**Who and why**
- We build and rent our own exhibition figures. We need a life-size female android with a silver body and a lifelike face, to stand at a booth, mouth speech from the booth's loudspeaker, look round and gesture.
- Our own technicians build and repair it. We build 20 a year, and keep a style for three years.

**Performance**
- It stands; it doesn't walk.
- 34 driven axes, because our motion clips address them: waist 1, neck 3, face 8, each arm 6, each hand 5.
- Waist turns at least 20° each way, head at least 50°.
- A blink closes within 0.15 s.
- Each hand carries a 0.2 kg prop, with the arm straight out in front.

**Size and mass**
- 1,500 to 1,900 mm tall.
- Its footprint on the floor stays inside a 450 mm circle.
- At most 45 kg, so that two people can lift it.

**Place and people**
- Indoors, 10 to 35 °C, eight hours a day.
- On stages, visitors can touch it. Fixed to the floor, it must take a lean of 180 N at shoulder height. Those floors accept M10 anchors.
- In carpeted booths it stands free behind a rope.
- Emergency stop to ISO 13850, on the figure and in the attendant's hand.

**It must fit**
- Our supply box: 24 V DC, 750 W. The figure draws at most 680 W.
- The attendant's button has an M12 plug with four contacts.

**Service**
- One technician changes an arm within 30 minutes.
- Scratched silver areas are renewed at the venue without painting.

**Cost**
- At most 25,000 dollars a figure for parts, labour and its share of tools.

The designer's answer:

**A lean on the shoulder, and ankles 42 mm wide**

The motions are slow and the prop is light, so the hardest mechanical load is a visitor. With the shoulders at 1,382 mm, 180 N puts about 250 N m on the floor. Standing free, 38 kg on a 380 mm base tips at about 373 N × 0.173 m / 1.38 m = 47 N at best. A 440 mm plate would only bring that to about 60 N, and a plate 25 mm thick would take the figure to 47 kg. No portable base holds 180 N, so I keep 380 × 15 mm of steel, 13.4 kg, and drill it for three M10 anchors.

The legs needn't move, so there are no drives below the waist. One column behind the figure would be simpler, but it would show. I put a steel tube inside each leg. The ankle is 42 mm wide and its shell 3 mm thick, which leaves 36 mm for a tube of 30 × 4. The weakest section is at the lowest pair of M3 shell holes above the gusset: 90 N × 1,276 mm / 1,614 mm³ = 71 MPa, against 235 MPa yield. A 25 × 2 tube would sway three times as far. A gusset carries the moment past both rows of foot screws. The tube also hides the supply cable.

**The waist servo shouldn't carry the body**

A 10 mm steel bridge joins the legs. The waist servo hangs under it, and the torso turns above it on two 40 × 52 × 7 bearings, with their ball rows 34 mm apart. The lean loads the upper row with 180 × 381 / 34 = 2.0 kN, against a rating of 3.4 kN. Hanging the torso on the servo's own flange would save a housing, a shaft, a spacer and two bearings, but would put that tilt into the servo. Two dowels, sliding in the servo's flange, pass torque only. A 5 mm pin in an arc slot stops the waist at 29°, before the spine reaches the harness; at stall it takes 15 N m / 0.03 m = 500 N.

A flat steel spine rises from the turntable and carries boards, neck and shoulders. Beside its lower window 52 × 10 mm of steel is left, so the lean gives 180 × 185 / 867 = 38 MPa.

**Arms that carry their own drives**

Cords from chest motors would lighten the arms, but an arm that comes off in 30 minutes can't be strung to the chest. So only shoulder pitch stays in the torso. Roll, arm twist, elbow, forearm twist and wrist sit in the arm, on one chain of four-core leads.

I estimate the level arm at 0.9 kg at 80 mm, 0.35 kg at 295, 0.2 kg at 460 and the prop at 465: 3.5 N m. Shoulder pitch gives 5 N m continuously and 15 at stall. The elbow needs 1.3 N m of its 1.5, the wrist 0.26 of 0.5. Roll, with the arm out sideways at 80°, needs nearly all of its 3.5 N m. Arm twist needs at most the elbow's 1.3 N m, against 2.3. The waist turns about a vertical axis and only accelerates: 0.6 kg m² with both arms out, to 30°/s in 0.2 s, is 1.6 N m of 5.

The roll and elbow servos sit in milled aluminium forks with a flanged bearing opposite the output. At shoulder and elbow the flange's dowels lie in an open slot, so once screws and idler are out, the servo slides free.

**Five fingers, and no room in the wrist**

Five finger servos in the forearm would need a cuff thicker than its 32 × 41 mm, where no 8 mm gap is left beside the wrist servo. They lie in the palm, 9.5 mm apart, in a hand 72 mm wide. Each pulls one cord: 0.1 N m × 5.8 / 3.85 gives 0.15 N m at the first knuckle, of which the return spring takes 0.03 in a fist. Crossed bronze links bend the other knuckles about as far, so a digit needs one drive.

**A head on a slender neck**

Two tilting servos, 28 mm wide each, don't fit beside the head's 34 mm turning servo in a neck 79 mm wide. A universal joint tilts the head instead, pushed by two rods from servos in the chest. Together they give 2 × 1.5 N m × 20.2 / 20 = 3 N m in pitch, and 2.7 in roll. A 1 kg head, 130 mm above the joint and tilted 25°, asks 0.5 N m; the neck's skin adds some.

Both eyeballs ride on one tilting cradle, so three small servos aim two eyes. Two more move the lids, two pull the corners of the mouth by cords, and a bus servo drives the jaw. A lid travels 50° at 400°/s: 0.125 s. The face is soft silicone, about 3.5 mm thick, held by magnets so that it peels off for service.

**Eighty shells and twenty figures**

The cost limit settles the covers. There are 45 silver plates. At 4,000 dollars for a simple mould each, spread over 60 figures, injection tools would take 3,000 dollars a figure, an eighth of the budget, before a part is made. Sintered nylon needs no tools and allows bosses, posts and vents in one piece. One painted shell would need fewer pieces, but a scratch would mean repainting. So I use a black underbody with separate silver plates, 2.6 mm thick and 0.9 mm off its surface: a technician unscrews one and fits a spare. The underbody is divided at ankle, knee, hip and waist, which keeps each length under 380 mm.

The metal follows the same volume. Plates are laser-cut and drilled in jigs, bearing parts turned, forks milled with 6 mm cutters in mind. Dowels centre the drives, so bolt holes needn't. Servos, bearings, connectors, gloves and wig are bought.

**Power, stop and leads**

With every motor stalled, two arms take 14 A, the two sides of the chest 8, the waist 3 and the head 2.5: 27.5 A, or 660 W. Computer and lamps bring it to 671 W. Each branch has its own fuse. Two relays in series cut the motor supply, one for each channel of the stop circuit, and both buttons open both channels. The harness climbs the right leg and passes the waist in a slack bow. The arm's lead runs through the hollow servos of shoulder pitch and arm twist, so those two joints only twist it. Arms are unplugged by hand on carpet, so each bus plug on the power and servo boards has a surge array beside it.

**Building and changing an arm**

Legs are welded, covered with their shells and lower plates, and bolted to the base from below. Then come bridge, waist, spine, shoulder drives and neck. The hips' and torso's shells close over them, then the other plates. Arms are built on the bench and go on with the chest shut; the head is dressed last. To remove an arm: both shoulder caps, the outer shoulder shell, one plug, the idler and four flange screws.

**Against the brief**

- Height: met, 1,702 mm with hair, within 1,500 to 1,900. Floor circle: met, 380 mm of 450.
- Mass: 38 kg by estimate; to be weighed.
- Axes: met, 34. Waist ±25° against 20° and head ±60° against 50°: met.
- Blink: 0.125 s at rated speed; to be tested with skin and hair on.
- Mouthing speech: the jaw opens its 15° at 150°/s, in 0.1 s; whether it keeps time with the loudspeaker is to be tested.
- Prop in front: the arm's joints hold it on estimated masses; the gloved hand's grip is to be tested. Out sideways, shoulder roll has no margin, so until the arm is weighed the motion clips must keep a prop lower there.
- Lean of 180 N: missed, for want of a clutch at the waist. Tube, waist bearings and spine hold by calculation. On one shoulder it also twists the waist with 180 N × 0.14 m = 25 N m, more than the servo's 15 at stall, and can turn it onto its stop pin; the whole load path is to be proof-tested. A clutch that slips below those 15 N m must spare the gears; only 0.5 mm is free between servo and waist shaft, so it has to go inside the shaft, and whether it fits there is still to be shown. Until the waist has found its zero again after a slip, the servo may push along with the visitor, and the pin then takes up to (25 + 15) N m / 0.03 m = 1,330 N.
- Standing free in booths: missed until it has its ballast; 47 N at shoulder height tips it.
- Visitors' touch on stages: missed at the elbow, whose crook can pinch fingers until it has its bellows.
- Power: 671 W from the listed stall currents, before relay coils and control; to be measured against 680 W.
- Connections: met, with a 24 V inlet, an M12 socket with four contacts and three holes for M10 anchors.
- Stop to ISO 13850, arm change in 30 minutes, eight-hour days at 10 to 35 °C: to be tested.
- Renewable silver: met for the body plates, each of which unscrews; arms, hands and feet are to be tested.
- Cost: not costed; covers without tools and laser-cut plates serve it, but parts, labour and tools have to be added up against the 25,000 dollars before release.

Some weak spots remain. Standing free, the figure tips at a light push, so the rope matters. In booths it needs a ballast plate bolted under the base, inside the 450 mm circle and carried separately, whose weight has to be worked out from the push that it must bear there; the rope must stand 2 m off, farther than the figure can fall. The model below has no ballast, clutch, bellows or, at four joints, hard stops, and their lack holds up its release. No joint has a brake, so an arm sinks after a stop; to slow it, every bus servo shorts its motor when unpowered, and how slowly the arm then sinks is to be tested. The crook of the elbow closes as it bends, and only the current limit and people's distance guard it. On stages visitors reach it, so a soft bellows must keep fingers out; how far the elbow then bends is to be tested. Shoulder pitch, arm twist, forearm twist and head turn have no hard stop; each needs one before release, as the waist has, or a fault could wind up its lead. With all seven small servos stalled, the head takes 4.9 A at 6 V; a 5 A converter would have almost no margin, so each servo board has one for 6 A.

design.py (build123d, millimetres) builds the pieces and their assembly, and ends with product, the parts list, where each made piece names the folder of its shop programs. Its other words: bodies: what moves as one, the first standing still; joins: how the copies of a body hold; joints: a tree, each at 0 in the pose drawn; loops: pins that close a linkage; couples: gears, screws, belts and cables; cables: drawn only; order: each copy with the way it comes from, and how far; show: about six seconds of the product at work; bends: pressed aside as the other moves; yearly: how many are made in a year; spec: the ratings, loads, sizes and flows of such a product; drives: what moves each axis; tools: tool points with their payload; tolerances: datums, sizes and fits that matter, by piece. Part 1 of 6:

FILE: design.py
"""Exhibition android with a silicone head and a silver armoured body: 34 driven axes above rigid legs.

Paired pieces are drawn for the figure's left (+x). Body pieces are drawn in place, arm pieces about their joint, head pieces about the neck.
"""
import math
from collections import defaultdict, namedtuple
from functools import cache

from build123d import *


# ---------------------------------------------------------------- axes and pose
BASE_D, BASE_T, BASE_Y, PAD_D, PAD_H, PAD_CIRCLE, PADS = 380, 15, -5, 20, 5, 358, 12
ANCHOR_D, ANCHOR_CIRCLE = 11, 340  # three holes for M10 bolts into the floor or stage, where the public can touch the figure
SOLE_Z = PAD_H + BASE_T
WAIST_Y = -12
SHOULDER_X, SHOULDER_Z = 140, 1382
UPPER_ARM, FOREARM, PALM = 205, 190, 88
ARM_SEAM, FOREARM_SEAM = 87, 102  # the twist joints, below shoulder and elbow
NECK_Y, NECK_Z = -28, 1462
EYE_X, EYE_Y, EYE_Z, EYE_R = 31, -75, 1596, 12.5
JAW_Y, JAW_Z, MOUTH_Z = -8, 1550.5, 1533
HEAD_TURN, CURL = 10, 12
POSE = {"left": {"shoulder pitch": -3, "shoulder roll": 29, "arm twist": -6, "elbow": 99, "forearm twist": 36, "wrist": 8, "curl": CURL},
        "right": {"shoulder pitch": -5, "shoulder roll": 12, "arm twist": 0, "elbow": 4, "forearm twist": 0, "wrist": -2, "curl": CURL}}
RANGE = {"waist": (-25, 25), "neck pitch": (-25, 25), "neck roll": (-15, 15), "head turn": (-60, 60), "eye tilt": (-20, 20), "eye turn": (-30, 30), "lid": (0, 50), "jaw": (0, 15),
         "mouth corner": (0, 115), "shoulder pitch": (-30, 120), "shoulder roll": (0, 80), "arm twist": (-60, 60), "elbow": (0, 115), "forearm twist": (-80, 80), "wrist": (-35, 35), "curl": (0, 80)}

# ---------------------------------------------------------------- outer forms
# A row is (z, x0, x1, y0, y1, fullness); relief is (x, z, half width, reach up, reach down, rise) on the front, on both sides.
Form = namedtuple("Form", "rows relief", defaults=[()])
WALL, ARM_WALL, SEAM = 3, 2.2, 0.25
FOOT = Form(((20, 25, 89, -84, 99, 2.8), (32, 25, 89, -76, 98, 2.8), (46, 26, 88, -42, 95, 2.7), (62, 27, 87, -10, 92, 2.5), (90, 30, 84, 13, 88, 2.3), (124, 32, 82, 30, 85, 2.2)))
LEG = Form(((110, 35, 79, 36, 81, 2.2), (150, 36, 78, 35, 79, 2.2), (190, 36, 78, 33, 77, 2.2), (240, 35, 79, 29, 77, 2.2), (290, 33, 83, 24, 79, 2.1), (340, 28, 90, 17, 86, 2.1),
            (390, 23, 97, 10, 92, 2.1), (440, 22, 99, 0, 85, 2.1), (490, 21, 101, -15, 69, 2.1), (540, 18, 103, -32, 60, 2.1), (590, 14, 108, -45, 56, 2.1), (640, 10, 113, -60, 53, 2.1),
            (690, 7, 119, -72, 52, 2.1), (740, 6, 126, -81, 53, 2.1), (790, 6, 134, -86, 56, 2.1), (840, 6, 141, -85, 63, 2.1), (890, 7, 146, -80, 70, 2.1), (940, 10, 148, -70, 72, 2.1),
            (975, 16, 143, -59, 65, 2.1), (1000, 26, 130, -45, 50, 2.1), (1018, 40, 109, -27, 30, 2.1)))
PELVIS = Form(((910, -18, 18, -30, 38, 2.2), (930, -44, 44, -53, 64, 2.2), (960, -83, 83, -74, 82, 2.3), (990, -108, 108, -89, 83, 2.4), (1020, -115, 115, -98, 75, 2.4), (1052, -108, 108, -101, 65, 2.4)))
TORSO = Form(((1040, -102, 102, -97, 61, 2.3), (1080, -104, 104, -100, 62, 2.4), (1120, -101, 101, -104, 64, 2.4), (1160, -99, 99, -110, 68, 2.5), (1200, -98, 98, -115, 73, 2.6),
              (1240, -97, 97, -112, 75, 2.7), (1280, -97, 97, -104, 75, 2.8), (1320, -97, 97, -98, 73, 2.9), (1360, -100, 100, -88, 68, 3), (1390, -102, 102, -78, 62, 3),
              (1418, -101, 101, -67, 54, 2.8)), ((63, 1296, 33, 42, 38, 17),))
SHIN_Z, KNEE_Z, HIPS_Z, BELT_Z, WAIST_GAP, COLLAR_Z = 126, 502, 878, 1052, 2, 1418  # where the underbody is divided
NECK = Form(((1418, -102, 102, -69, 55, 2.7), (1425, -99, 99, -68, 52, 2.5), (1433, -85, 85, -68, 44, 2.3), (1442, -65, 65, -68, 34, 2.1), (1453, -49, 49, -68, 22, 2),
             (1468, -42, 42, -68, 14, 2), (1495, -39.5, 39.5, -67.5, 11.5, 2), (1526, -39, 39, -67, 11, 2)))
NECK_LINING = Form(((1417, -84, 84, -65, 47, 2.4), (1428, -78, 78, -64.5, 42, 2.3), (1438, -61, 61, -64.5, 32, 2.1), (1451, -45, 45, -64.5, 19, 2), (1468, -38.5, 38.5, -64.5, 10.5, 2),
                    (1495, -36, 36, -64, 8, 2), (1527, -35.5, 35.5, -63.5, 7.5, 2)))
HEAD_ROWS = ((1493, -11, 11, -72, 4, 2.2), (1496, -19, 19, -81, 14, 2.2), (1501, -28, 28, -86.5, 26, 2.1), (1510, -39.5, 39.5, -90, 42, 2), (1524, -52, 52, -91, 54, 2), (1540, -61, 61, -93, 61, 2.1),
             (1557, -66, 66, -93, 68, 2.3), (1576, -68, 68, -92, 73, 2.5), (1596, -69, 69, -91, 76, 2.6), (1614, -69, 69, -95, 77, 2.6), (1640, -67, 67, -91, 74, 2.5),
             (1660, -60, 60, -81, 65, 2.3), (1677, -46, 46, -63, 48, 2.1), (1688, -28, 28, -41, 26, 2), (1693, -12, 12, -21, 7, 2))
NOSE = ((0, 1562, 8.5, 12, 7.5, 11.5), (0, 1580, 7.5, 19, 16, 6))
EYE_HOLLOW = (17, 1597, 7, 9, 10, -3)
SKULL, FACE_LINING = Form(HEAD_ROWS), Form(HEAD_ROWS, ((0, 1565, 7, 18, 7, 8), EYE_HOLLOW))
FACE = Form(HEAD_ROWS, (*NOSE, (11.5, 1557, 5, 6, 3.5, 5.5),  # nostril wings
                        EYE_HOLLOW, (EYE_X + 5, EYE_Z - 1, 12, 10, 9.5, 4.6),  # eye hollows, lids
                        (37, 1566, 17, 14, 20, 3.5), (22, 1534, 5, 6, 6, -1),  # cheeks, corners of the mouth
                        (5.5, 1537, 9, 5, 3, 3.8), (0, 1528, 12.5, 3.5, 4.5, 6.5), (0, 1519, 14, 4, 4, -1.2), (0, 1507, 15, 9, 8, 3.5)))  # lips, chin
SKIN, SKIN_EDGE_Y, SKIN_TOP, NECK_HOLE_R, THROAT_R = 3.5, -6, 1676, 40, 42
EYE_OPENING = (((18, 1594.5), (24, 1599.6), (32, 1601), (40, 1599.8), (45, 1597)), ((45, 1597), (39, 1592.6), (31, 1591.3), (23, 1592.4), (18, 1594.5)))  # (x, z), upper and lower edge
LASH = (((19, 1596), (24, 1600), (32, 1601.3), (40, 1600.1), (47, 1596.6)), ((47, 1596.6), (48, 1598.4)), ((48, 1598.4), (40, 1602), (32, 1603), (24, 1601.4), (19, 1597)), ((19, 1597), (19, 1596)))
BROW = (((13, 1608), (25, 1610.5), (40, 1612), (53, 1608)), ((53, 1608), (53, 1609)), ((53, 1609), (41, 1615.5), (26, 1615), (13, 1612)), ((13, 1612), (13, 1608)))
MOUTH_W, MOUTH_OPEN, MOUTH_RELIEF = 40, 2.2, 2.4  # the slit ends in round holes, so that it doesn't tear on
EAR = ((-11, -9), (-11, 8), (-4, 17), (5, 18), (11, 10), (10, -2), (4, -12), (-2, -19), (-8, -17))  # (back, up) from its middle
EAR_AT, EAR_FLARE = (74, -2, 1572), 36
HAIR_LINE = ((0, 1668), (22, 1662), (45, 1645), (58, 1622), (63, 1590), (62, 1540), (60, 1490), (59, 1440), (56, 1395))  # (x, z)
HAIR_HEM = ((-95, 1404), (-52, 1404), (-36, 1418), (-24, 1440), (5, 1450), (50, 1438), (95, 1430), (145, 1438))  # (y, z)
MAGNET_D, MAGNET_T, COLLAR_MAGNETS = 6, 2, [(s * 91, y) for s in (1, -1) for y in (-20, 12)]
FACE_MAGNETS = {"skull": ((32, 1642), (58, 1560), (13, 1547)), "jaw": ((12, 1517),), "cord": ((33, 1528),)}  # (degrees from the front, z), on both sides
COLLAR_TOP, COLLAR_POSTS, COLLAR_FLOOR, NECK_OPENING = 1451, [(s * 68, y) for s in (1, -1) for y in (-20, 12)], 2.5, (120, 104)
CUP_Z, CUP_HOLE_R, CUP_SCREW_Z, FORMER_WALL, NECK_STRETCH = (1486, 1502), 26, 1473, 2.2, 0.2
WIG = Form(((1402, -98, 112, -72, 128, 2.6), (1425, -104, 118, -78, 136, 2.6), (1455, -102, 114, -80, 132, 2.5), (1495, -92, 102, -82, 114, 2.5), (1540, -82, 90, -85, 98, 2.5), (1590, -77, 81, -90, 87, 2.5),
            (1630, -74, 77, -98, 82, 2.5), (1660, -66, 68, -88, 72, 2.3), (1680, -53, 54, -71, 56, 2.1), (1693, -36, 37, -50, 37, 2), (1700, -19, 19, -29, 16, 2), (1702, -6, 6, -13, 1, 2)))
WIG_LINING = Form(((1396, -88, 102, -60, 118, 2.6), (1455, -88, 100, -66, 118, 2.5), (1495, -78, 86, -72, 100, 2.5), (1540, -70, 74, -84, 85, 2.5), (1576, -69, 70, -93, 79, 2.6),
                   *((z, x0 - 0.4, x1 + 0.4, y0 - 0.4, y1 + 0.4, n) for z, x0, x1, y0, y1, n in HEAD_ROWS[8:]), (1694, -8, 8, -16, 2, 2)))
DELTOID = Form(((-87, -31, 31, -31, 31.5, 2.1), (-60, -31, 33, -32, 32.5, 2.2), (-30, -31, 35, -32, 32, 2.3), (0, -31, 34, -31, 31, 2.3), (14, -28, 30.5, -28.5, 28.5, 2.2), (24, -22, 23.5, -23, 23, 2.1), (31, -12, 13, -13, 13, 2)))
BICEPS = Form(((-206, -27, 27, -25, 26, 2.4), (-170, -28.5, 28.5, -28, 28, 2.3), (-130, -30, 30, -30.5, 30.5, 2.1), (-87, -31, 31, -31, 31.5, 2.1)))
FOREARM_TOP = Form(((-102, -24, 24, -25, 25.5, 2.1), (-70, -27, 27, -27.5, 28, 2.1), (-40, -29.5, 29.5, -29, 29, 2.3), (-15, -30, 30, -28, 28, 2.6), (18, -30, 30, -26, 26, 3)))
FOREARM_END = Form(((-196, -14.5, 14.5, -20, 20, 2.8), (-176, -16, 16, -20.5, 20.5, 2.7), (-155, -17.5, 17.5, -21, 21, 2.5), (-130, -20.5, 20.5, -22.5, 23, 2.3), (-102, -24, 24, -25, 25.5, 2.1)))
HAND = Form(((-97, -8, 8, -34.5, 34.5, 4.5), (-86, -8.2, 8.6, -35.5, 35.5, 4.5), (-79, -8.8, 10.4, -36, 36, 4), (-66, -12.6, 13, -36, 36, 3.4), (-52, -14, 14, -36, 35, 3.2), (-34, -15, 14.5, -32, 31, 3), (-16, -15, 14.5, -24, 24, 2.9),
             (0, -14.5, 14.5, -21.5, 21.5, 3), (14, -14, 14, -21, 21, 3)))
MOUND = Form(((-9, -8.2, 8.2, -8.1, 8.1, 2.7), (0, -8.2, 8.2, -8.1, 8.1, 2.7), (10, -8.6, 12, -9.5, 8.4, 2.4), (22, -6, 18, -13, 8.4, 2.2), (33, 2, 20, -14, 4, 2), (39, 10, 17, -11, -3, 2)))  # about the thumb's first pin
GLOVE_WRIST = (-15.4, 15.4, -22.7, 22.7, 3.2)
CAP_PROFILE = ((0, 38.5), (22, 38), (33, 35.3), (39, 25), (41, 0))  # shoulder cap: (radius, y) about the roll axis
CAP_LINING = ((0, 36.2), (22, 35.7), (31, 33.6), (36.6, 24.5), (38.7, 0))
CAP_OUTLINE = ((-35, 42), (10, 42), (21, 4), (18, -10), (-11, -29), (-24, -19), (-35, -17))  # (x, z)
CROOK_PANEL, CROOK_PANEL_T = ((-17.2, 12), (-17.2, 25), (-20.9, 30), (-20.9, 45), (-26.2, 50)), 1.6  # (y, z) from the elbow's axis

# ---------------------------------------------------------------- silver plates
# Points are (degrees round the form from its front, z). An outline is runs that each start at a corner and curve through their points to the next run.
Plate = namedtuple("Plate", "form outline screws windows vents", defaults=[(), ()])
PLATE_GAP, PLATE_TOP, PAD_TOP, HEAD_SEAT, RECESS_FLOOR = 0.9, 3.5, 0.25, 1.8, 2.4  # heights above the underbody
DIMPLE, LINE_W = 1.1, 1.2  # how deep a shell's dimples and panel lines are, and how wide a line is
TAP_PILOT, TAP_CLEAR, TAP_HEAD, BOSS_D, BOSS_DEPTH = 1.7, 2.5, 4.8, 6.5, 6.5  # for 2.2 thread-forming screws


def both_sides(half, middle=0):
    """A symmetric outline from the runs of one half, which starts and ends on the middle."""
    points = [(p, k == 0) for run in half for k, p in enumerate(run)]
    points += [((2 * middle - a, z), corner) for (a, z), corner in reversed(points) if a != middle]
    points[0] = (points[0][0], False)
    first = next(k for k, (_, corner) in enumerate(points) if corner)
    runs = []
    for p, corner in points[first:] + points[:first]:
        runs.append([p]) if corner else runs[-1].append(p)
    return runs


CHEST_FRAME = Plate(TORSO, [[(9, 1398), (16, 1402), (30, 1398)], [(39, 1392)], [(50, 1369)], [(51, 1358), (44, 1357), (29, 1357), (14, 1351)], [(5, 1350)], [(4, 1361)], [(8, 1375)]], [(45.5, 1364), (8, 1357), (35, 1389), (15, 1396)],
                    [[[(36, 1383)], [(33, 1385)], [(33, 1381)], [(31, 1381)], [(31, 1386)], [(26, 1388)], [(26, 1380)], [(22, 1380)], [(21, 1390)], [(14, 1391)], [(12, 1368), (25, 1372)], [(41, 1370)]]])
CHEST_BAR = [[(42, 1359), (29, 1359), (15, 1354)], [(15, 1367), (25, 1370), (41, 1368)]]  # stands proud of the frame
BREAST_FRAME = Plate(TORSO, [[(51, 1352)], [(43, 1354)], [(39, 1340)], [(33, 1341)], [(19, 1321)], [(17, 1307)], [(7, 1306)], [(3, 1297)], [(10, 1286)], [(15, 1285)], [(26, 1266)], [(51, 1298)], [(43, 1323)], [(49, 1332)]],
                     [(37, 1332), (10, 1296)], [[[(38, 1321)], [(21, 1305)], [(18, 1292)], [(27, 1277)], [(45, 1301)]]], [((31, 1328), (21, 1314), 1.5)])
SIDE_PLATE = Plate(TORSO, [[(100, 1334), (86, 1343)], [(73, 1345), (67, 1333), (65, 1300)], [(62, 1246), (82, 1260)], [(100, 1266)], [(108, 1300)]], [(76, 1268), (76, 1328)])
UPPER_RIB = Plate(TORSO, [[(99, 1262), (82, 1256), (69, 1247), (56, 1236)], [(42, 1230)], [(40, 1220), (50, 1214), (67, 1212), (86, 1222)], [(100, 1240)]], [(46, 1224), (70, 1230)])
LOWER_RIB = Plate(TORSO, [[(100, 1234), (84, 1215), (66, 1207), (45, 1209), (31, 1216)], [(21, 1232)], [(14, 1230), (23, 1205), (36, 1182), (51, 1168), (65, 1170), (86, 1186)], [(101, 1206)]],
                  [(27.5, 1208), (76, 1193), (55, 1175)], [[[(56, 1195), (43, 1198)], [(33, 1200), (39, 1190), (49, 1182)], [(55, 1184)]]])
FLANK_PLATE = Plate(TORSO, [[(84, 1179)], [(67, 1163)], [(59, 1140)], [(62, 1117)], [(56, 1108)], [(62, 1103)], [(78, 1116)], [(86, 1140)]], [(75, 1155), (69, 1121)])
WAIST_PLATE = Plate(TORSO, [[(114, 1112)], [(97, 1124), (78, 1107), (54, 1096)], [(35, 1090)], [(33, 1070), (48, 1066), (74, 1067)], [(114, 1068)]], [(40, 1080), (96, 1103)], (),
                    [((a, 1076), (a + 1, 1090), 3.2) for a in (74, 79, 84, 89)])
BELLY_PLATE = Plate(TORSO, both_sides([[(0, 1202), (11, 1197)], [(21, 1182)], [(20, 1156)], [(26, 1138)], [(26, 1094)], [(18, 1084)], [(30, 1072)], [(27, 1057)], [(22, 1057)], [(17, 1065), (0, 1067)]]),
                    [(s * a, z) for s in (1, -1) for a, z in ((16, 1176), (20, 1100))], (), [((s * a, z), (s * (a - 7), z - 18), 3.4) for s in (1, -1) for a, z in ((14, 1152), (18, 1142))])
NAVEL_Z, NAVEL_D = 1112, 22
MIDRIFF_RIBS, MIDRIFF_RIB_W, MIDRIFF_RIB_H = [((s * a, z), (s * (a + 11), z - 11)) for s in (1, -1) for a, z in ((5, 1222), (3, 1212))], 3.5, 1.2
BLADE_PLATE = Plate(TORSO, [[(171, 1398)], [(132, 1392), (120, 1340)], [(122, 1270), (140, 1240)], [(171, 1246)]], [(160, 1378), (130, 1300), (162, 1262)], (),
                    [((140, z), (156, z + 5), 3.2) for z in (1305, 1317, 1329)])
BACK_HATCH = Plate(TORSO, both_sides([[(180, 1238), (155, 1233)], [(126, 1222), (128, 1160), (135, 1110)], [(140, 1068), (180, 1064)]], 180), [(180 + s * a, z) for s in (1, -1) for a, z in ((42, 1208), (30, 1082))], (),
                   [((166, z), (194, z), 3.2) for z in range(1130, 1191, 12)])
BUCKLE_PLATE = Plate(PELVIS, both_sides([[(0, 1048)], [(25, 1047)], [(20, 1032)], [(16, 1020), (14, 986)], [(20, 958)], [(20, 928), (0, 925)]]), [(17, 1040), (-17, 1040), (0, 945)])
BUCKLE_Z, BUCKLE_D, STUD_Z, STUD_D = 1022, 25, 1045, 5
GROIN_PLATE = Plate(PELVIS, [[(44, 1038), (36, 1044), (28, 1039)], [(21, 1020), (18.5, 990)], [(27, 964), (38, 986), (43.5, 1012)]], [(26, 982), (35, 1033)])
GROIN_NOTCH = ((21, 1021), (19, 1002), 7)
HIP_PLATE = Plate(PELVIS, [[(104, 1047), (72, 1046)], [(51, 1045), (49, 1022)], [(47, 1003)], [(57, 987), (73, 1010), (92, 1022)], [(104, 1024)]], [(56, 1003), (86, 1035)])
SEAT_PLATE = Plate(PELVIS, [[(108, 1047)], [(160, 1047), (161, 1010)], [(166, 968), (146, 988), (124, 1013)], [(108, 1025)]], [(122, 1035), (153, 1010)])
THIGH_PLATE = Plate(LEG, [[(27, 946)], [(0, 937), (-8, 880), (-31, 830), (-64, 795)], [(-84, 796)], [(-84, 780)], [(-47, 778), (-52, 736), (-47, 670)], [(-61, 606)], [(-55, 600)], [(-9, 648)], [(-7, 680)], [(5, 680)],
                          [(9, 642), (33, 700)], [(53, 758), (39, 826), (29, 900)]], [(22, 866), (41, 762), (1, 796), (-1, 722), (-35, 768)])
THIGH_STEP = [[(36, 922), (14, 880), (-1, 844), (-15, 809)], [(-43, 772)], [(-92, 768)], [(-92, 830)], [(-20, 955)], [(36, 955)]]
THIGH_SIDE_PLATE = Plate(LEG, [[(92, 992), (64, 988), (43, 967), (38, 922), (48, 844), (61, 776)], [(77, 738), (98, 760), (112, 836), (116, 916), (112, 972)]], [(82, 958), (86, 784), (88, 905)], (),
                         [((64 + k * 1.4, 881 - k * 8), (54 + k * 1.2, 879 - k * 8), 3) for k in range(5)])
THIGH_LOW_PLATE = Plate(LEG, [[(57, 744), (43, 698)], [(22, 640)], [(48, 580)], [(62, 592), (88, 660)], [(104, 745)], [(76, 722)]], [(59, 722), (52, 600), (74, 701), (60, 643)])
THIGH_INNER_PLATE = Plate(LEG, [[(-60, 772), (-64, 732), (-59, 668)], [(-73, 612)], [(-70, 586)], [(-112, 600), (-120, 690)], [(-116, 772)]], [(-73, 758), (-88, 622)])
THIGH_REAR_PLATE = Plate(LEG, [[(126, 962), (150, 946)], [(205, 880)], [(230, 790), (230, 690)], [(232, 610)], [(180, 585)], [(122, 610), (112, 690)], [(116, 770), (122, 840), (126, 916)]],
                         [(150, 915), (195, 790), (180, 620)])
KNEE_PLATE = Plate(LEG, [[(18, 618), (2, 612)], [(-15, 616)], [(-74, 540)], [(-66, 514), (-35, 478)], [(-5, 468), (20, 477), (52, 514)], [(60, 540)]], [(38, 550), (37, 522), (-46, 550), (-46, 524), (1, 478), (-26, 483)])
KNEE_CAP_Z, KNEE_CAP_D, KNEE_CAP_RISE, KNEE_CAP_TILT = 550, 40, 13, 36
SHIN_PLATE = Plate(LEG, [[(84, 501)], [(66, 506), (45, 490), (21, 470), (-5, 461), (-36, 471)], [(-66, 500)], [(-68, 486), (-39, 446), (-27, 400), (-41, 360)], [(-70, 340), (-76, 280)], [(-82, 130)], [(-14, 131)],
                         [(-9, 166)], [(9, 166)], [(14, 131)], [(82, 130), (85, 274)], [(86, 324), (48, 370), (43, 432), (62, 474)]], [(68, 494), (54, 252), (-54, 262), (60, 140), (-60, 140)], (),
                   [((a - 3 * k, z - 12 * k), (b - 3 * k, z + 10 - 12 * k), 4) for a, b, z in ((72, 50, 314), (-50, -30, 326)) for k in range(3)])
CALF_PLATE = Plate(LEG, [[(97, 492), (69, 456), (57, 402), (68, 362)], [(92, 338), (122, 364), (130, 420), (120, 466)]], [(112, 452), (112, 372), (105, 427)])
CALF_INNER_PLATE = Plate(LEG, [[(-80, 482), (-54, 444), (-44, 396)], [(-70, 352), (-104, 360), (-118, 412), (-108, 460)]], [(-104, 440), (-103, 378)])
CALF_REAR_PLATE = Plate(LEG, [[(132, 488), (180, 496)], [(236, 486), (232, 420), (240, 360)], [(260, 325), (264, 230)], [(264, 128)], [(96, 128), (97, 230)], [(100, 318), (132, 356), (141, 420)]],
                        [(180, 440), (180, 290)])
STUD_H, SHIN_STUDS, INSTEP_STUDS = 1.8, ((72, 349), (0, 151)), [(s * a, z) for s in (1, -1) for a, z in ((66, 97), (73, 52))]
EMBLEM_W, EMBLEM_H, EMBLEM_Z, EMBLEM_Y = 55, 34, 1327, -109

# ---------------------------------------------------------------- drives
# Box servo: the output is on z, the case runs back along y to its tail. Round servo: the output is on z, the case hangs below.
BoxServo = namedtuple("BoxServo", "wide high tail horn_d proud horn_circle screw idler")
RoundServo = namedtuple("RoundServo", "d long horn_d proud horn_circle screw flange_circle rear bore bearing")
Bearing = namedtuple("Bearing", "bore outside wide ring flange flange_t", defaults=[0, 0])
B6808, B6805, B6802, B688, B685 = Bearing(40, 52, 7, 44), Bearing(25, 37, 7, 28.8), Bearing(15, 24, 5, 17.9), Bearing(8, 16, 5, 10.6, 18, 1.1), Bearing(5, 11, 5, 6.9, 12.5, 1)
BOX_L, BOX_M, BOX_S = BoxServo(32, 42, 46, 24, 2, 16, 3, B688), BoxServo(28, 34, 44, 22, 2.5, 16, 3, B688), BoxServo(20, 26, 28, 16, 2, 10.5, 2.5, B685)
ROUND_L, ROUND_M = (RoundServo(48, long, 28, 3, 16, 3, 42.5, (19.5, 7), 9, B6805) for long in (50, 34))
ROUND_S = RoundServo(34, 36, 17.5, 2.5, 9, 2.5, 29, (7, 7), 0, B6802)
# Every bus servo has two sockets, in and out, for latched four-way plugs: Molex Nano-Fit (2.5 pitch, 8 A), and JST PA (2 pitch, 3 A) on the smallest.
Plug = namedtuple("Plug", "wide thick long sunk")
BUS_PLUG, SMALL_PLUG, PLUG_PLAY, SOCKET_WALL, LATCH_W, LATCH_T, LATCH_BARB = Plug(11, 6, 14, 8), Plug(10, 5, 8, 5), 0.1, 1, 3, 0.7, 0.5
HORN_DEPTH, FLANK_HOLE, FLAT_DEPTH, IDLER_SCREW = 7, 10, 0.6, {B688: 4, B685: 2.5}
MICRO_W, MICRO_H, MICRO_NOSE, MICRO_TAIL, MICRO_EAR, MICRO_EAR_Z, MICRO_EAR_T, MICRO_HORN, MICRO_TOP, DRUM_D = 8, 16, 5, 17, 4.5, -4.5, 1.5, 13, 3.5, 9
MICRO_HOLES = (-MICRO_NOSE - 2.3, MICRO_TAIL + 2.3)
PITCH = {2: 0.4, 2.5: 0.45, 3: 0.5, 4: 0.7, 5: 0.8, 6: 1, 8: 1.25}  # ISO coarse threads
CLEAR = {2: 2.4, 2.5: 2.9, 3: 3.4, 4: 4.5, 5: 5.5, 6: 6.6, 8: 9}
POST_D, POST_FLOOR, LEAD_IN, RUN = 9, 3, 0.4, 0.2
GRIP, DOWEL_GRIP = {B6808: 0.03, B6805: 0.018, B6802: 0.015, B688: 0.015}, 0.02  # what an N7 seat is under its ring, and a reamed hole under its dowel
BOND, PIN_PLAY = 0.1, 0.25  # on the diameter, in printed pieces: a bonded seat, a running hole
FLANGE_DOWEL, DOWEL_PLAY = {3: (3, 10), 2.5: (2, 6)}, 0.02  # by a flange's screw: the two dowels that centre it and take its torque
SLOT_DOWEL, PULL_DOWEL, PULL_GRIP = (3, 12), (2, 10), 3  # a fork slides over its dowels; at wrist and jaw they stand out, to be pulled with pliers
FORK_PLAY, BRACKET_PLAY, IDLER_FLOAT, FLARE = 0.5, 0.2, 0.3, (2, 0.7)  # what a fork or bracket is wider than its servo; the lead-in at its mouth

# ---------------------------------------------------------------- frame
LEG_X, TUBE_D, TUBE_WALL, TUBE_LEAN, TUBE_FOOT_Y = 57, 30, 4, 3.5, 65
FOOT_PLATE_W, FOOT_PLATE_Y, STEEL_T, FOOT_BOLTS = 48, (-26, 88), 10, [(x, y) for x in (-14, 14) for y in (-6, 30)]
GUSSET_H, GUSSET_TOE_Y, GUSSET_NOSE, GUSSET_SNIPE = 55, -16, 6, 5  # the snipe clears the weld round the tube
BRIDGE_Z, BRIDGE_X, BRIDGE_Y, LEG_HEAD, HIP_BOLT, HARNESS_HOLE = 985, 82, (-51, 52), (44, 76), 28, 16
TUBE_Z = (SOLE_Z + STEEL_T, BRIDGE_Z - STEEL_T)
LEG_POSTS, TUBE_INLET_Z, HIP_POST_X = {"foot": (106,), "shin": (200, 400), "thigh": (570, 830)}, 47, 62
WAIST_HOUSING_D, WAIST_CIRCLE, WAIST_RECESS, WAIST_BOSS, WAIST_PLATE_T, WAIST_OPENING = 68, 60, 2, 2, 12, 62
WAIST_FOOT, WAIST_LOW, WAIST_SPAN, WAIST_FLOAT, TABLE_CIRCLE = BRIDGE_Z + STEEL_T - WAIST_RECESS, 997, 34, 0.5, 28  # the span lies between the rows of balls
WAIST_TOP = WAIST_LOW + WAIST_SPAN + B6808.wide
STOP_PIN_D, STOP_PIN_L, STOP_PIN_PROUD, STOP_PIN_ROOM, WAIST_OVERRUN = 5, 16, 6, 0.5, 4  # the waist's stop: the room at each end of its pin, and the degrees that it lies beyond the range
SPINE_Y, SPINE_T, SPINE_Z = 25, 10, WAIST_TOP + WAIST_BOSS + WAIST_PLATE_T
SPINE_EDGE = ((30, SPINE_Z), (30, 1066), (54, 1086), (54, 1270), (63, 1295), (63, 1340), (38, 1356), (38, 1410))  # (x, z)
SPINE_WINDOWS, BACK_POSTS = ((1222, 56, 50), (1296, 30, 64)), [(s * 22, z) for s in (1, -1) for z in (1077, 1349)]  # windows: (z, wide, high)
TABLE_W, TABLE_NOSE, UPSTAND_T, UPSTAND_H, UPSTAND_ROOT_R = 45, 24, 16, 45, 6  # the spine lies flat against the turntable's upstand
SPINE_BOLTS, SPINE_DOWELS, SPINE_DOWEL, KEY_HOLE = [(s * 13, z) for s in (1, -1) for z in (1070, 1090)], [(0, 1062), (0, 1090)], (5, 16), 7
TORSO_TIES = [(s * 78, z) for s in (1, -1) for z in (1140, 1275)]
ANGLE_X, ANGLE_T, ANGLE_LEGS, ANGLE_H, ANGLE_BOLTS = 35, 5, (50, 25), 52, [(19, z) for z in (-17, 17)]  # shoulder bracket
FORK_REACH, FORK_BASE, FORK_CHEEK, FORK_W, CAP_POSTS, ADAPTER_T = 27, 6, 5, 26, ((8.5, -20), (-8.5, -20)), 5
BRACKET = {BOX_M: (9, 3, 26), BOX_S: (5, 2.5, 18)}  # end plate, leg, width
WRIST_POSTS, CHEEK_R = (-116, -152), 13
POST_W, POST_BOLTS, NECK_PIN, CROSS_X, CROSS_Y, CROSS_T, LUG_T, LUG_W, YOKE_Z, YOKE_T = 11, (1376, 1400), 5, 12, 17, 10, 6, 28, 16, 5
NECK_SERVO_X, NECK_SERVO_Z, CRANK, CRANK_T, BALL_D, BALL_LONG, BALL_LINK_L = 42, 1320, 20, 4, 6.5, 9, 18
DECK_T, DECK_EDGE = 5, ((0, -84), (20, -80), (32, -71), (41, -50), (41, 34), (30, 48), (0, 52))
SKULL_LUGS, SKULL_WALL, SKULL_GAP = {"front": -42, "rear": 28}, 2.2, 0.3
SKULL_FOOT_Y, SKULL_FOOT_H, SKULL_SCREW_Y, SKULL_RIB, SADDLE_POST_X = -68.5, 9, -73, (3, 28), 6  # the front skull's middle foot, and its rib: thick, high
LID_R, LID_T, LID_ARC, LID_LEVER, LID_REST, EYE_LEVER_ANGLE, TILT_LEVER, LINK_T, PIVOT_D = 13, 1.2, (24, 88), 11, -35, 45, 18, 2, 3
TURN_SERVO, LID_SERVO, TILT_SERVO, MOUTH_SERVO = (25, 30, 2.6), (20.9, 15, -36), (-5.9, 62, -31), (14, -50)  # case tops; the first three from the eyes' axis
FINGERS = {"index": (-26.4, "Finger root"), "middle": (-8.8, "Long finger root"), "ring": (8.8, "Finger root"), "little": (26.4, "Short finger root")}
ROOT_L, MIDDLE_L, TIP_L = {"Finger root": 34, "Long finger root": 38, "Short finger root": 24}, 22, 21
KNUCKLES, TONGUE, FINGER_GAP, FINGER_PIN, PIN_FIT, WEB_R = ((8, 16.4), (7, 15), (6.2, 13.6)), 6, 0.35, 2, 0.05, 5.4  # knuckles: (radius, width); a pin's reamed hole is tight or free by the fit
# A braided cord closes a digit's first knuckle, and a spring opens it through a second, short one, and so keeps both taut. Each has a spliced eye round the bollard in the digit's root.
CORD_D, CORD_AT, CORD_X, CORD_HOLE, CORD_GROOVE, GROOVE_FLOOR, BOLLARD_D, BOLLARD_R, BOLLARD_ANGLE = 0.5, 5.8, 1.2, 1.6, 1.8, -10.2, 3, 8, 250
DRUM_CORD_R, DRUM_CORD_Z, KNOT_D = DRUM_D / 2 - 0.65, 2, 4  # to the middle of the cord; the pocket of its knot
SPRING_WIRE, SPRING_D, SPRING_COILS, SPRING_FREE, SPRING_OPEN, SPRING_LANE = 0.5, 5, 15, 14, 16.5, 5.6  # 0.4 N/mm: 2 N with the digit open, 5.2 N in a fist
SPRING_Y, SPRING_REACH, THUMB_SPRING_LEAN = -4.8, 31, 10  # a spring's anchor pin, from the knuckle
SHEAVE_D, SHEAVE_T, SHEAVE_CORD_R, SHEAVE_CORNER = 8, 2.5, 3.4, (0, 2, 18)  # the thumb's cord turns on a sheave; its two runs point at this corner, from the thumb's first pin
# In each segment but the last, a crossed link joins the piece before it to the piece after it, so that the next knuckle bends as far as its own.
CROSS_R, CROSS_ANGLES, CROSS_LINK_X, CROSS_LINK_T, CROSS_LINK_EYE, CROSS_LINK_W = 3.5, (235, -25), -1.2, 1, 4.2, 2.4
GLOVE_T, GLOVE_PLAY, GLOVE_HEM = 0.4, 0.05, -171
THUMB_AT, THUMB_SPREAD, THUMB_TWIST, HAND_EDGE, MIDDLE_LUG = (-7, -45, -54), 17, 22, 36, 12.5
MOUND_MOUTHS, MOUND_HOLE_L = (6, 11), 22  # the holes of the sheave's and the spring's pin start so far from the pins' middles
HAND_SERVO_X, HAND_SERVO_Z, HAND_SERVO_PITCH, PALM_SCREWS, PALM_SEAM = -6.5, -50, 9.5, ((-13, -22.5), (13, -22.5)), -3.5
HAND_SERVOS = {"thumb": (0, 0), "index": (-2, -1), "middle": (-1, 1), "ring": (1, -1), "little": (2, 1)}  # the pocket, and the side of the drum that lies in line with the finger
BOARD_T, SPACER_H, SERVO_BOARD, SERVO_BOARD_HOLE, HAND_BOARD_Z, HEAD_BOARD_AT = 1.6, 4, (28, 60), 26, -127, (36, 1554)
POWER_BOARD, POWER_Z, LED_BOARD, EMBLEM_SCREW, PLINTH_Y = (100, 150), 1185, (56, 32), 23.5, (-101, -93)
POWER_HOLES, MAIN_FUSE_AT = [(s * 45, y) for y in (-70, 10, 70) for s in (1, -1)], (-6, -67)
POWER_PLUGS = {"harness": (-28, -67), "stop": (-14, -47), "computer": (-43, -12), "lamp": (-22, 0), "head": (-7.5, 57), "waist": (7.5, 57), "arm": (22.5, 57), "neck": (37.5, 57)}
SERVO_PLUG_X, SERVO_PLUG_PITCH, LAMP_PLUG_Y, LAMP_WINDOW = 10, 9, -10, (19, 13)
BUS_IN, BUS_OUT = (11.2, 24.2, BOARD_T + 16), (0, -19, BOARD_T + 8)  # the tops of the bus plugs on a servo board; the tall one stands beside the wrist's bracket
BUS_PEG = (1.34, 1.3)  # Molex Nano-Fit header: its peg's place beside the pins, and its hole
COMPUTER, COMPUTER_HOLES, COMPUTER_Z = (85, 56), (29, 24.5), 1151
INLET_BOX, INLET_X, INLET_Y, INLET_WALL, SOCKET_Z, REMOTE_X, FUSE_X = (138, 52, 42), -8, 101, 2.5, 26, -28, (22, 45)
INLET_HOLE, INLET_BORE, INLET_FLANGE, INLET_FLANGE_T, INLET_BUSH_L = 18, 13.5, 23, 2, 9  # the bush in the right leg's tube
CLAMP_W, CLAMP_L, CLAMP_T, CLAMP_SCREW, CLAMP_RIB, CLAMP_BITE = 28, 8, 7, 10, 2, 0.4  # the cord grip in the inlet box
HARNESS_X, STOP_CABLE_X, STOP_CABLE_D = -1.6, 4.1, 3  # the two cables lie side by side, from the right leg's middle
STOP_Z, STOP_PAD_D, STOP_PANEL = 1020, 30, 3
HATCH_OPENING, HATCH_Z = (88, 106), 1151
CLIP_Z, CLIP_SPACER, CLIP_SCREW, CLIP_AXIS, HARNESS_D, LINER_D, TWIST_LINER_L, LEAD_D, RIBBON_T, CORE_D = 1094, 15, 11.5, 5.2, 8, 8, 42, 3.2, 1.4, 2.4
ELBOW_LOOP_R = (16.5, 11.5)  # the lead's loop in the upper arm, with the elbow straight and fully bent


# ================================================================ shaping tools
X, Y, Z = Vector(1, 0, 0), Vector(0, 1, 0), Vector(0, 0, 1)


@cache
def row_at(rows, z):
    """x0, x1, y0, y1 and fullness at z, on curves that never overshoot the rows."""
    k = min(max(sum(r[0] <= z for r in rows) - 1, 0), len(rows) - 2)
    step = rows[k + 1][0] - rows[k][0]
    t = (z - rows[k][0]) / step

    def rate(i, c):
        return (rows[i + 1][c] - rows[i][c]) / (rows[i + 1][0] - rows[i][0])

    def slope(i, c):
        p, q = rate(max(i - 1, 0), c), rate(min(i, len(rows) - 2), c)
        return 2 * p * q / (p + q) if p * q > 0 else 0

    if not 0 <= t <= 1:
        return [rows[k][c] + rate(k, c) * t * step for c in range(1, 6)]
    return [(1 - t) ** 2 * ((1 + 2 * t) * rows[k][c] + t * step * slope(k, c)) + t * t * ((3 - 2 * t) * rows[k + 1][c] + (t - 1) * step * slope(k + 1, c)) for c in range(1, 6)]


def point(form, angle, z, off=0):
    """The point of a form at an angle from its front, or of the surface that lies off outside it."""
    *sides, n = row_at(form.rows, z)
    below, above = row_at(form.rows, z - 6), row_at(form.rows, z + 6)
    x0, x1, y0, y1 = (s + way * off * min(math.hypot(1, (b - a) / 12), 3) for s, a, b, way in zip(sides, below, above, (-1, 1, -1, 1)))
    u, v = math.sin(math.radians(angle)), math.cos(math.radians(angle))
    k = (abs(u) ** n + abs(v) ** n) ** (-1 / n)
    x, y = (x0 + x1 + (x1 - x0) * k * u) / 2, (y0 + y1 - (y1 - y0) * k * v) / 2
    for at_x, at_z, wide, up, down, rise in form.relief:
        y -= min(1, max(0, 2 * v)) ** 2 * rise * sum(math.exp(-((x - c) / wide) ** 2 - ((z - at_z) / (up if z > at_z else down)) ** 2) for c in {at_x, -at_x})
    return Vector(x, y, z)


def spot(form, angle, z, off=0):
    """The tangent plane of a form, z outward and y up."""
    along = point(form, angle + 1, z) - point(form, angle - 1, z)
    up = point(form, angle, z + 2) - point(form, angle, z - 2)
    return Plane(point(form, angle, z), along, along.cross(up)).offset(off)


def spread(a, b, step):
    count = max(3, math.ceil(abs(b - a) / step))
    return [a + (b - a) * k / count for k in range(count + 1)]


def curve(points, closed=False):
    return Edge.make_spline(points, periodic=closed, parameters=list(range(len(points) + closed)))


def lofted(form, z0=None, z1=None, off=0, step=16, around=24):
    """A form as a solid from z0 to z1."""
    levels = spread(form.rows[0][0] if z0 is None else z0, form.rows[-1][0] if z1 is None else z1, step)
    return Solid.make_loft([Wire([curve([point(form, 173 + 360 * k / around, z, off) for k in range(around)], True)]) for z in levels])


def fence(form, outline, low, high):
    """Walls that stand square on a form along an outline."""
    walls = []
    for run, following in zip(outline, outline[1:] + outline[:1]):
        flat = Edge.make_spline([Vector(a, z) for a, z in (*run, following[0])])
        planes = [spot(form, p.X, p.Y) for p in flat.positions([t / flat.length for t in spread(0, flat.length, 14)])]
        walls.append(Face.make_surface_from_curves(*(curve([p.origin + p.z_dir * h for p in planes]) for h in (low, high))))
    return Shell(walls)


def layer(form, angles, heights, low, high):
    """The layer from low to high above a form, through a grid of angles and heights."""
    sections = []
    for z in heights:
        inner, outer = ([point(form, a, z, off) for a in angles] for off in (low, high))
        sections.append(Wire([curve(inner), Edge.make_line(inner[-1], outer[-1]), curve(outer[::-1]), Edge.make_line(outer[0], inner[0])]))
    return Solid.make_loft(sections)


def patch(form, outline, low, high, windows=(), margin=7):
    """The layer from low to high above a form, inside an outline."""
    angles, heights = zip(*(p for run in outline for p in run))
    solid = layer(form, spread(min(angles) - margin, max(angles) + margin, 11), spread(min(heights) - margin, max(heights) + margin, 2 * margin), low, high)
    for k, line in enumerate((outline, *windows)):
        cuts = solid.split(fence(form, line, low - 1.5, high + 2), Keep.ALL)
        solid = sorted(cuts, key=lambda s: min(v.Z for v in s.vertices()))[k == 0]
    return solid


def prism(runs, plane, amount, both=False):
    """An extrusion of an outline of splines that meet end to end."""
    with BuildPart() as solid:
        with BuildSketch(plane):
            with BuildLine():
                for run in runs:
                    Spline(*run) if len(run) > 2 else Line(*run)
            make_face()
        extrude(amount=amount, both=both)
    return solid.part


def slab(corners, plane, amount, both=False):
    """An extrusion of a polygon."""
    with BuildPart() as solid:
        with BuildSketch(plane):
            Polygon(*corners, align=None)
        extrude(amount=amount, both=both, dir=plane.z_dir)
    return solid.part


def polar(radius, angle):
    return radius * math.cos(math.radians(angle)), radius * math.sin(math.radians(angle))


def circle_of(d, first=45):
    """Four holes on a circle."""
    return [polar(d / 2, first + 90 * k) for k in range(4)]


def corners_of(x, y):
    return [(-x, -y), (x, -y), (x, y), (-x, y)]


def symmetric(edge):
    """A polygon from the corners of its +x half."""
    return [*edge, *((-x, y) for x, y in reversed(edge) if x)]


def peg(plane, d, z0, z1):
    """A cylinder along the normal of a plane."""
    return Solid.make_cylinder(d / 2, z1 - z0, plane.offset(z0))


def block(x0, x1, y0, y1, z0, z1):
    return Solid.make_box(abs(x1 - x0), abs(y1 - y0), abs(z1 - z0), Plane((min(x0, x1), min(y0, y1), min(z0, z1))))


def facing(origin, normal):
    return Plane(origin, z_dir=normal)


def carried(frame, plane):
    """A plane that is given in a frame."""
    return Plane(frame * plane.location)


def vent(form, start, end, width, low=-4, high=7):
    """The cutter of a round-ended slot between two points of a form."""
    a, b, middle = point(form, *start), point(form, *end), spot(form, (start[0] + end[0]) / 2, (start[1] + end[1]) / 2)
    along = (b - a) - middle.z_dir * (b - a).dot(middle.z_dir)
    with BuildPart() as cutter:
        with BuildSketch(Plane(middle.origin, along, middle.z_dir).offset(low)):
            SlotCenterToCenter(along.length, width)
        extrude(amount=high - low)
    return cutter.part


def turned(profile, plane=Plane.XY):
    """A solid of revolution about the normal of a plane, from (radius, height) corners."""
    with BuildPart() as solid:
        with BuildSketch(Plane(plane.origin, plane.x_dir, -plane.y_dir)):
            Polygon(*profile, align=None)
        revolve(axis=Axis(plane.origin, plane.z_dir))
    return solid.part


def button(plane, d, high, sunk=0):
    """A round cover with a bevelled rim, a ring groove and a dished middle."""
    r = d / 2
    return turned([(0, -sunk), (r, -sunk), (r, high - 1.6), (r - 1.6, high), (0.68 * r, high), (0.62 * r, high - 1), (0.56 * r, high + 0.6), (0.36 * r, high + 0.6), (0.28 * r, high - 0.8), (0, high - 0.8)], plane)


def stud(seat):
    """A small round head that stands on a shell."""
    r = STUD_D / 2
    return turned([(0, -1.5), (r, -1.5), (r, 0.8), (r - 1, STUD_H), (0, STUD_H)], seat)


def engraved_ring(seat, d):
    """The cutter of a ring line round one of a plate's screws."""
    return peg(seat, d + LINE_W, RECESS_FLOOR - 0.3, 8).cut(peg(seat, d - LINE_W, 0, 9))

def armour(plate, raised=(), sunk=()):
    """A silver plate: its layer on the form, a pad and a counterbore at each screw, its vents and its trim."""
    seats = [spot(plate.form, *p) for p in plate.screws]
    with BuildPart() as part:
        add(patch(plate.form, plate.outline, PLATE_GAP, PLATE_TOP, plate.windows))
        add([*(peg(s, BOSS_D, PAD_TOP, HEAD_SEAT) for s in seats), *raised])
        add([*(turned([(0, -1), (TAP_CLEAR / 2, -1), (TAP_CLEAR / 2, HEAD_SEAT), (TAP_HEAD / 2, HEAD_SEAT), (TAP_HEAD / 2, 20), (0, 20)], s) for s in seats),
             *(vent(plate.form, *v) for v in plate.vents), *sunk], mode=Mode.SUBTRACT)
    return part.part


def ring_groove(form, z, wide=1.4, deep=0.8):
    return lofted(form, z - wide / 2, z + wide / 2, off=2).cut(lofted(form, z - 4, z + 4, off=-deep))


def mirrored(plane):
    return Plane((-plane.origin.X, plane.origin.Y, plane.origin.Z), (plane.x_dir.X, -plane.x_dir.Y, -plane.x_dir.Z), (-plane.z_dir.X, plane.z_dir.Y, plane.z_dir.Z))


def seats_of(pairs=(), singles=(), z0=0, z1=2000, both=True):
    """The screw seats of plates between two heights; paired plates give their mirror images too."""
    own = [spot(plate.form, a, z) for plate in pairs for a, z in plate.screws if z0 < z < z1]
    return own + [mirrored(s) for s in own if both] + [spot(plate.form, a, z) for plate in singles for a, z in plate.screws]


def bosses(seats):
    return [peg(s, BOSS_D, -BOSS_DEPTH, PAD_TOP) for s in seats]


def pilots(seats):
    return [peg(s, TAP_PILOT, -BOSS_DEPTH - 1, 1) for s in seats]


def post_hole(seat, d=3, floor=POST_FLOOR):
    """Clearance and counterbore of a screw that holds a shell's post down on a seat."""
    return turned([(0, -1), (d / 2 + 0.2, -1), (d / 2 + 0.2, floor), (d + 0.2, floor), (d + 0.2, 150), (0, 150)], seat)


def half(shell, plane, gap=SEAM):
    """What lies on the normal's side of a seam."""
    with BuildPart() as part:
        add(shell)
        split(bisect_by=plane.offset(gap), keep=Keep.TOP)
    return part.part


# ================================================================ silver plates
@cache
def make_chest_frame_left():
    return armour(CHEST_FRAME, raised=[patch(TORSO, CHEST_BAR, 2, PLATE_TOP + 1, margin=5)], sunk=[vent(TORSO, (12, 1365), (13, 1356), LINE_W, RECESS_FLOOR)])


def make_chest_frame_right():
    return mirror(make_chest_frame_left(), Plane.YZ)


@cache
def make_breast_frame_left():
    return armour(BREAST_FRAME, raised=[peg(spot(TORSO, *BREAST_FRAME.screws[0]), 11, 2, PLATE_TOP + 1)])


def make_breast_frame_right():
    return mirror(make_breast_frame_left(), Plane.YZ)


@cache
def make_side_plate_left():
    return armour(SIDE_PLATE, sunk=[engraved_ring(spot(TORSO, *SIDE_PLATE.screws[0]), 14)])


def make_side_plate_right():
    return mirror(make_side_plate_left(), Plane.YZ)


@cache
def make_upper_rib_left():
    return armour(UPPER_RIB, sunk=[vent(TORSO, (64, 1224), (59, 1221), 6, 2.2)])


def make_upper_rib_right():
    return mirror(make_upper_rib_left(), Plane.YZ)


@cache
def make_lower_rib_left():
    return armour(LOWER_RIB, sunk=[vent(TORSO, (79, 1199), (72, 1186), 9, RECESS_FLOOR)])


def make_lower_rib_right():
    return mirror(make_lower_rib_left(), Plane.YZ)


@cache
def make_flank_plate_left():
    return armour(FLANK_PLATE)


def make_flank_plate_right():
    return mirror(make_flank_plate_left(), Plane.YZ)


@cache
def make_waist_plate_left():
    return armour(WAIST_PLATE)


def make_waist_plate_right():
    return mirror(make_waist_plate_left(), Plane.YZ)


def make_belly_plate():
    lines = [vent(TORSO, (0, NAVEL_Z - 14), (0, 1084), 1.2, 2.2), vent(TORSO, (-9, 1081), (9, 1081), 1.2, 1.8),
             *(vent(TORSO, (s * 8, 1081), (s * 19, 1084), LINE_W, RECESS_FLOOR) for s in (1, -1))]
    return armour(BELLY_PLATE, sunk=[peg(spot(TORSO, 0, NAVEL_Z), NAVEL_D, -3, 8), *lines])


@cache
def make_blade_plate_left():
    return armour(BLADE_PLATE)


def make_blade_plate_right():
    return mirror(make_blade_plate_left(), Plane.YZ)


def make_back_hatch():
    return armour(BACK_HATCH)


def make_buckle_plate():
    r = BUCKLE_D / 2
    return armour(BUCKLE_PLATE, raised=[turned([(0, 1.5), (r + 1, 1.5), (r, 6), (r - 3, 12), (r - 5, 13), (5, 13), (3.5, 10), (0, 10)], spot(PELVIS, 0, BUCKLE_Z)),
                                        peg(spot(PELVIS, 0, STUD_Z), STUD_D, 1.5, 7)])


@cache
def make_groin_plate_left():
    return armour(GROIN_PLATE, sunk=[vent(PELVIS, *GROIN_NOTCH)])


def make_groin_plate_right():
    return mirror(make_groin_plate_left(), Plane.YZ)


@cache
def make_hip_plate_left():
    return armour(HIP_PLATE)


def make_hip_plate_right():
    return mirror(make_hip_plate_left(), Plane.YZ)


@cache
def make_seat_plate_left():
    return armour(SEAT_PLATE)


def make_seat_plate_right():
    return mirror(make_seat_plate_left(), Plane.YZ)


@cache
def make_thigh_plate_left():
    return armour(THIGH_PLATE, sunk=[patch(LEG, THIGH_STEP, PLATE_TOP - 1.2, PLATE_TOP + 2)])


def make_thigh_plate_right():
    return mirror(make_thigh_plate_left(), Plane.YZ)


@cache
def make_thigh_side_plate_left():
    hip, low, middle = (spot(LEG, *p) for p in THIGH_SIDE_PLATE.screws)
    return armour(THIGH_SIDE_PLATE, raised=[button(hip.offset(1), 30, 6), button(low.offset(1), 16, 5.5)], sunk=[engraved_ring(middle, 18)])


def make_thigh_side_plate_right():
    return mirror(make_thigh_side_plate_left(), Plane.YZ)


@cache
def make_thigh_low_plate_left():
    return armour(THIGH_LOW_PLATE)


def make_thigh_low_plate_right():
    return mirror(make_thigh_low_plate_left(), Plane.YZ)


@cache
def make_thigh_inner_plate_left():
    return armour(THIGH_INNER_PLATE)


def make_thigh_inner_plate_right():
    return mirror(make_thigh_inner_plate_left(), Plane.YZ)


@cache
def make_thigh_rear_plate_left():
    return armour(THIGH_REAR_PLATE)


def make_thigh_rear_plate_right():
    return mirror(make_thigh_rear_plate_left(), Plane.YZ)


def knee_cap_seat():
    """The face of the knee's boss, which looks forward and up."""
    tilt = math.radians(KNEE_CAP_TILT)
    return Plane(point(LEG, 0, KNEE_CAP_Z + 10) - Vector(0, KNEE_CAP_RISE, 0), (1, 0, 0), (0, -math.cos(tilt), math.sin(tilt)))


@cache
def make_knee_plate_left():
    seat, r = knee_cap_seat(), KNEE_CAP_D / 2
    with BuildPart() as boss:
        with BuildSketch(Plane.XZ.offset(-point(LEG, 0, KNEE_CAP_Z).Y - 14)):
            with Locations((seat.origin.X, KNEE_CAP_Z + 6)):
                Ellipse(r + 0.5, r - 2)
        extrude(amount=50)
        split(bisect_by=seat, keep=Keep.BOTTOM)
        add(lofted(LEG, KNEE_CAP_Z - 30, KNEE_CAP_Z + 40, off=2), mode=Mode.SUBTRACT)
    return armour(KNEE_PLATE, raised=[boss.part], sunk=[peg(seat, TAP_PILOT, -7, 1), *(peg(seat.shift_origin(seat.from_local_coords((x, -6))), 3.2, -3.5, 1) for x in (-11, 11))])


def make_knee_plate_right():
    return mirror(make_knee_plate_left(), Plane.YZ)


def make_knee_cap():
    """A white horseshoe, on two pegs and a screw."""
    r = KNEE_CAP_D / 2
    with BuildPart() as cap:
        with BuildSketch():
            with Locations((0, -3)):
                Circle(r)
            with Locations((0, r + 9)):
                Rectangle(2 * r, 2 * r, mode=Mode.SUBTRACT)
            fillet(vertices(), 3)
        extrude(amount=4.5)
        chamfer(cap.faces().sort_by(Axis.Z)[-1].edges(), 0.8)
        with BuildSketch(Plane.XY.offset(2)):
            with Locations((0, 9)):
                SlotCenterToCenter(24, 19, rotation=90)
                SlotCenterToCenter(20, 8, rotation=90, mode=Mode.SUBTRACT)
        extrude(amount=3, mode=Mode.SUBTRACT)
        with Locations((-11, -6, -1.5), (11, -6, -1.5)):
            Cylinder(1.4, 3)
        with Locations((0, 0, 4.5)):
            CounterBoreHole(TAP_CLEAR / 2, TAP_HEAD / 2, 4.5 - HEAD_SEAT)
    return cap.part


@cache
def make_shin_plate_left():
    return armour(SHIN_PLATE)


def make_shin_plate_right():
    return mirror(make_shin_plate_left(), Plane.YZ)


@cache
def make_calf_plate_left():
    return armour(CALF_PLATE)


def make_calf_plate_right():
    return mirror(make_calf_plate_left(), Plane.YZ)


@cache
def make_calf_inner_plate_left():
    return armour(CALF_INNER_PLATE)


def make_calf_inner_plate_right():
    return mirror(make_calf_inner_plate_left(), Plane.YZ)


@cache
def make_calf_rear_plate_left():
    return armour(CALF_REAR_PLATE)


def make_calf_rear_plate_right():
    return mirror(make_calf_rear_plate_left(), Plane.YZ)


# ================================================================ face, neck and hair
@cache
def head_solid(form, off=0):
    """The head with its relief: sections lie closer at the features, and their points closer at the front."""
    chin, brow = ((1500, 2.7), (SKIN_TOP + SKIN, 4)) if off else ((1495.5, 3.3), (SKIN_TOP, 6))
    levels = [*spread(chin[0], 1521, chin[1]), *spread(1521, 1566, 2.25)[1:], *spread(1566, 1618, 3.5)[1:], *spread(1618, *brow)[1:]]
    angles = [t - 40 * math.sin(math.radians(t)) for t in range(-180, 180, 9 if off else 6)]
    return Solid.make_loft([Wire([curve([point(form, a, z, off) for a in angles], True)]) for z in levels])


def magnet_seats(*hosts):
    """The faces on which the skin's magnets meet those of the skull, the jaw and the cords."""
    return [spot(SKULL, s * a, z, -SKIN - SKULL_GAP / 2) for host in hosts or FACE_MAGNETS for a, z in FACE_MAGNETS[host] for s in (1, -1)]


def ear():
    flare = math.radians(EAR_FLARE)
    plane = Plane(EAR_AT, (math.sin(flare), math.cos(flare), 0), (math.cos(flare), -math.sin(flare), 0))
    with BuildPart() as shell:
        with BuildSketch(plane.offset(-4)):
            with BuildLine():
                Spline(*EAR, periodic=True)
            make_face()
        extrude(amount=6)
        add(plane * Pos(-1, 1, 4) * scale(Sphere(1, mode=Mode.PRIVATE), (8.5, 14.5, 5), mode=Mode.PRIVATE), mode=Mode.SUBTRACT)
    return shell.part


@cache
def face_outside():
    """The face as a solid, with its ears."""
    with BuildPart() as face:
        add(head_solid(FACE))
        split(bisect_by=Plane.XZ.offset(-SKIN_EDGE_Y), keep=Keep.TOP)
        add([ear(), mirror(ear(), Plane.YZ, mode=Mode.PRIVATE)])
    return face.part


def face_magnets():
    return [peg(s, MAGNET_D, 0, MAGNET_T) for s in magnet_seats()]


def throat_room():
    """Where the neck lies, with a gap all round, as jaw and chin meet it with the mouth wide open"""
    room = peg(Plane.XY, 2 * THROAT_R, 1475, 1530) & block(-THROAT_R, THROAT_R, -THROAT_R - 1, 0, 1475, 1530)
    return room.rotate(Axis((0, JAW_Y, JAW_Z), X), -RANGE["jaw"][1])


def face_hollows(pocket=0):
    """What the mould's core forms: the lining, the eye sockets, the way for the neck and the pads that hold the magnets."""
    sockets = [Solid.make_sphere(LID_R + LID_T + 0.3, Plane((s * EYE_X, EYE_Y, EYE_Z), (0, 1, 0), (0, 0, 1))) for s in (1, -1)]
    return [head_solid(FACE_LINING, -SKIN), *sockets, peg(Plane.XY, 2 * NECK_HOLE_R, 1480, 1530), throat_room(), *(peg(s, MAGNET_D, -2, pocket) for s in magnet_seats())]


def face_openings():
    """What the mould's cavity forms: eyes and mouth."""
    w, front = MOUTH_W / 2, Plane.XZ.offset(-EYE_Y)
    mouth = (((-w, 0.4), (-7, MOUTH_OPEN / 2), (0, 0.5), (7, MOUTH_OPEN / 2), (w, 0.4)), ((w, 0.4), (0, -MOUTH_OPEN / 2), (-w, 0.4)))
    slit = prism([[(x, MOUTH_Z + z) for x, z in run] for run in mouth], front, 35).fuse(*(peg(facing((s * (w - 1), EYE_Y, MOUTH_Z + 0.4), -Y), MOUTH_RELIEF, 0, 35) for s in (1, -1)))
    return [*(prism([[(s * x, z) for x, z in run] for run in EYE_OPENING], front, 30) for s in (1, -1)), slit]


@cache
def make_face_skin():
    lining, *pockets = face_hollows(MAGNET_T)
    with BuildPart() as skin:
        add(face_outside())
        add(lining, mode=Mode.SUBTRACT)
        add(pockets, mode=Mode.SUBTRACT)
        add(face_openings(), mode=Mode.SUBTRACT)
    return skin.part


def face_hair(outline, thick):
    heights = [z for run in outline for _, z in run]
    with BuildPart() as strip:
        add(layer(FACE, spread(6, 54, 2), spread(min(heights) - 2, max(heights) + 2, 2), 0.02, thick))
        add(prism(outline, Plane.XZ.offset(50), 60), mode=Mode.INTERSECT)
    return strip.part


@cache
def make_lash_left():
    return face_hair(LASH, 1.6)


def make_lash_right():
    return mirror(make_lash_left(), Plane.YZ)


@cache
def make_brow_left():
    return face_hair(BROW, 0.7)


def make_brow_right():
    return mirror(make_brow_left(), Plane.YZ)


def neck_outside():
    return lofted(NECK, step=5)


def neck_lining():
    return lofted(NECK_LINING, step=5)


def neck_magnets():
    return [peg(facing((x, y, COLLAR_Z), (0, 0, 1)), MAGNET_D, 0, MAGNET_T) for x, y in COLLAR_MAGNETS]


def make_neck_skin():
    with BuildPart() as skin:
        add(neck_outside())
        add([neck_lining(), *neck_magnets()], mode=Mode.SUBTRACT)
    return skin.part


def collar_seats():
    return [facing((x, y, COLLAR_Z), Z) for x, y in COLLAR_POSTS]


def make_collar():
    """Stands on the torso, and carries the neck's skin up to where it bends"""
    seats = collar_seats()
    with BuildPart() as collar:
        add(lofted(NECK_LINING, COLLAR_Z, COLLAR_TOP, -SKULL_GAP, 5))
        add(lofted(NECK_LINING, COLLAR_Z, COLLAR_TOP, -SKULL_GAP - FORMER_WALL, 5).cut(*(peg(s, TAP_HEAD + 3, -1, 30) for s in seats)), mode=Mode.SUBTRACT)
        add([turned([(0, -1), (TAP_CLEAR / 2, -1), (TAP_CLEAR / 2, COLLAR_FLOOR), (TAP_HEAD / 2, COLLAR_FLOOR), (TAP_HEAD / 2, 30), (0, 30)], s) for s in seats], mode=Mode.SUBTRACT)
    return collar.part
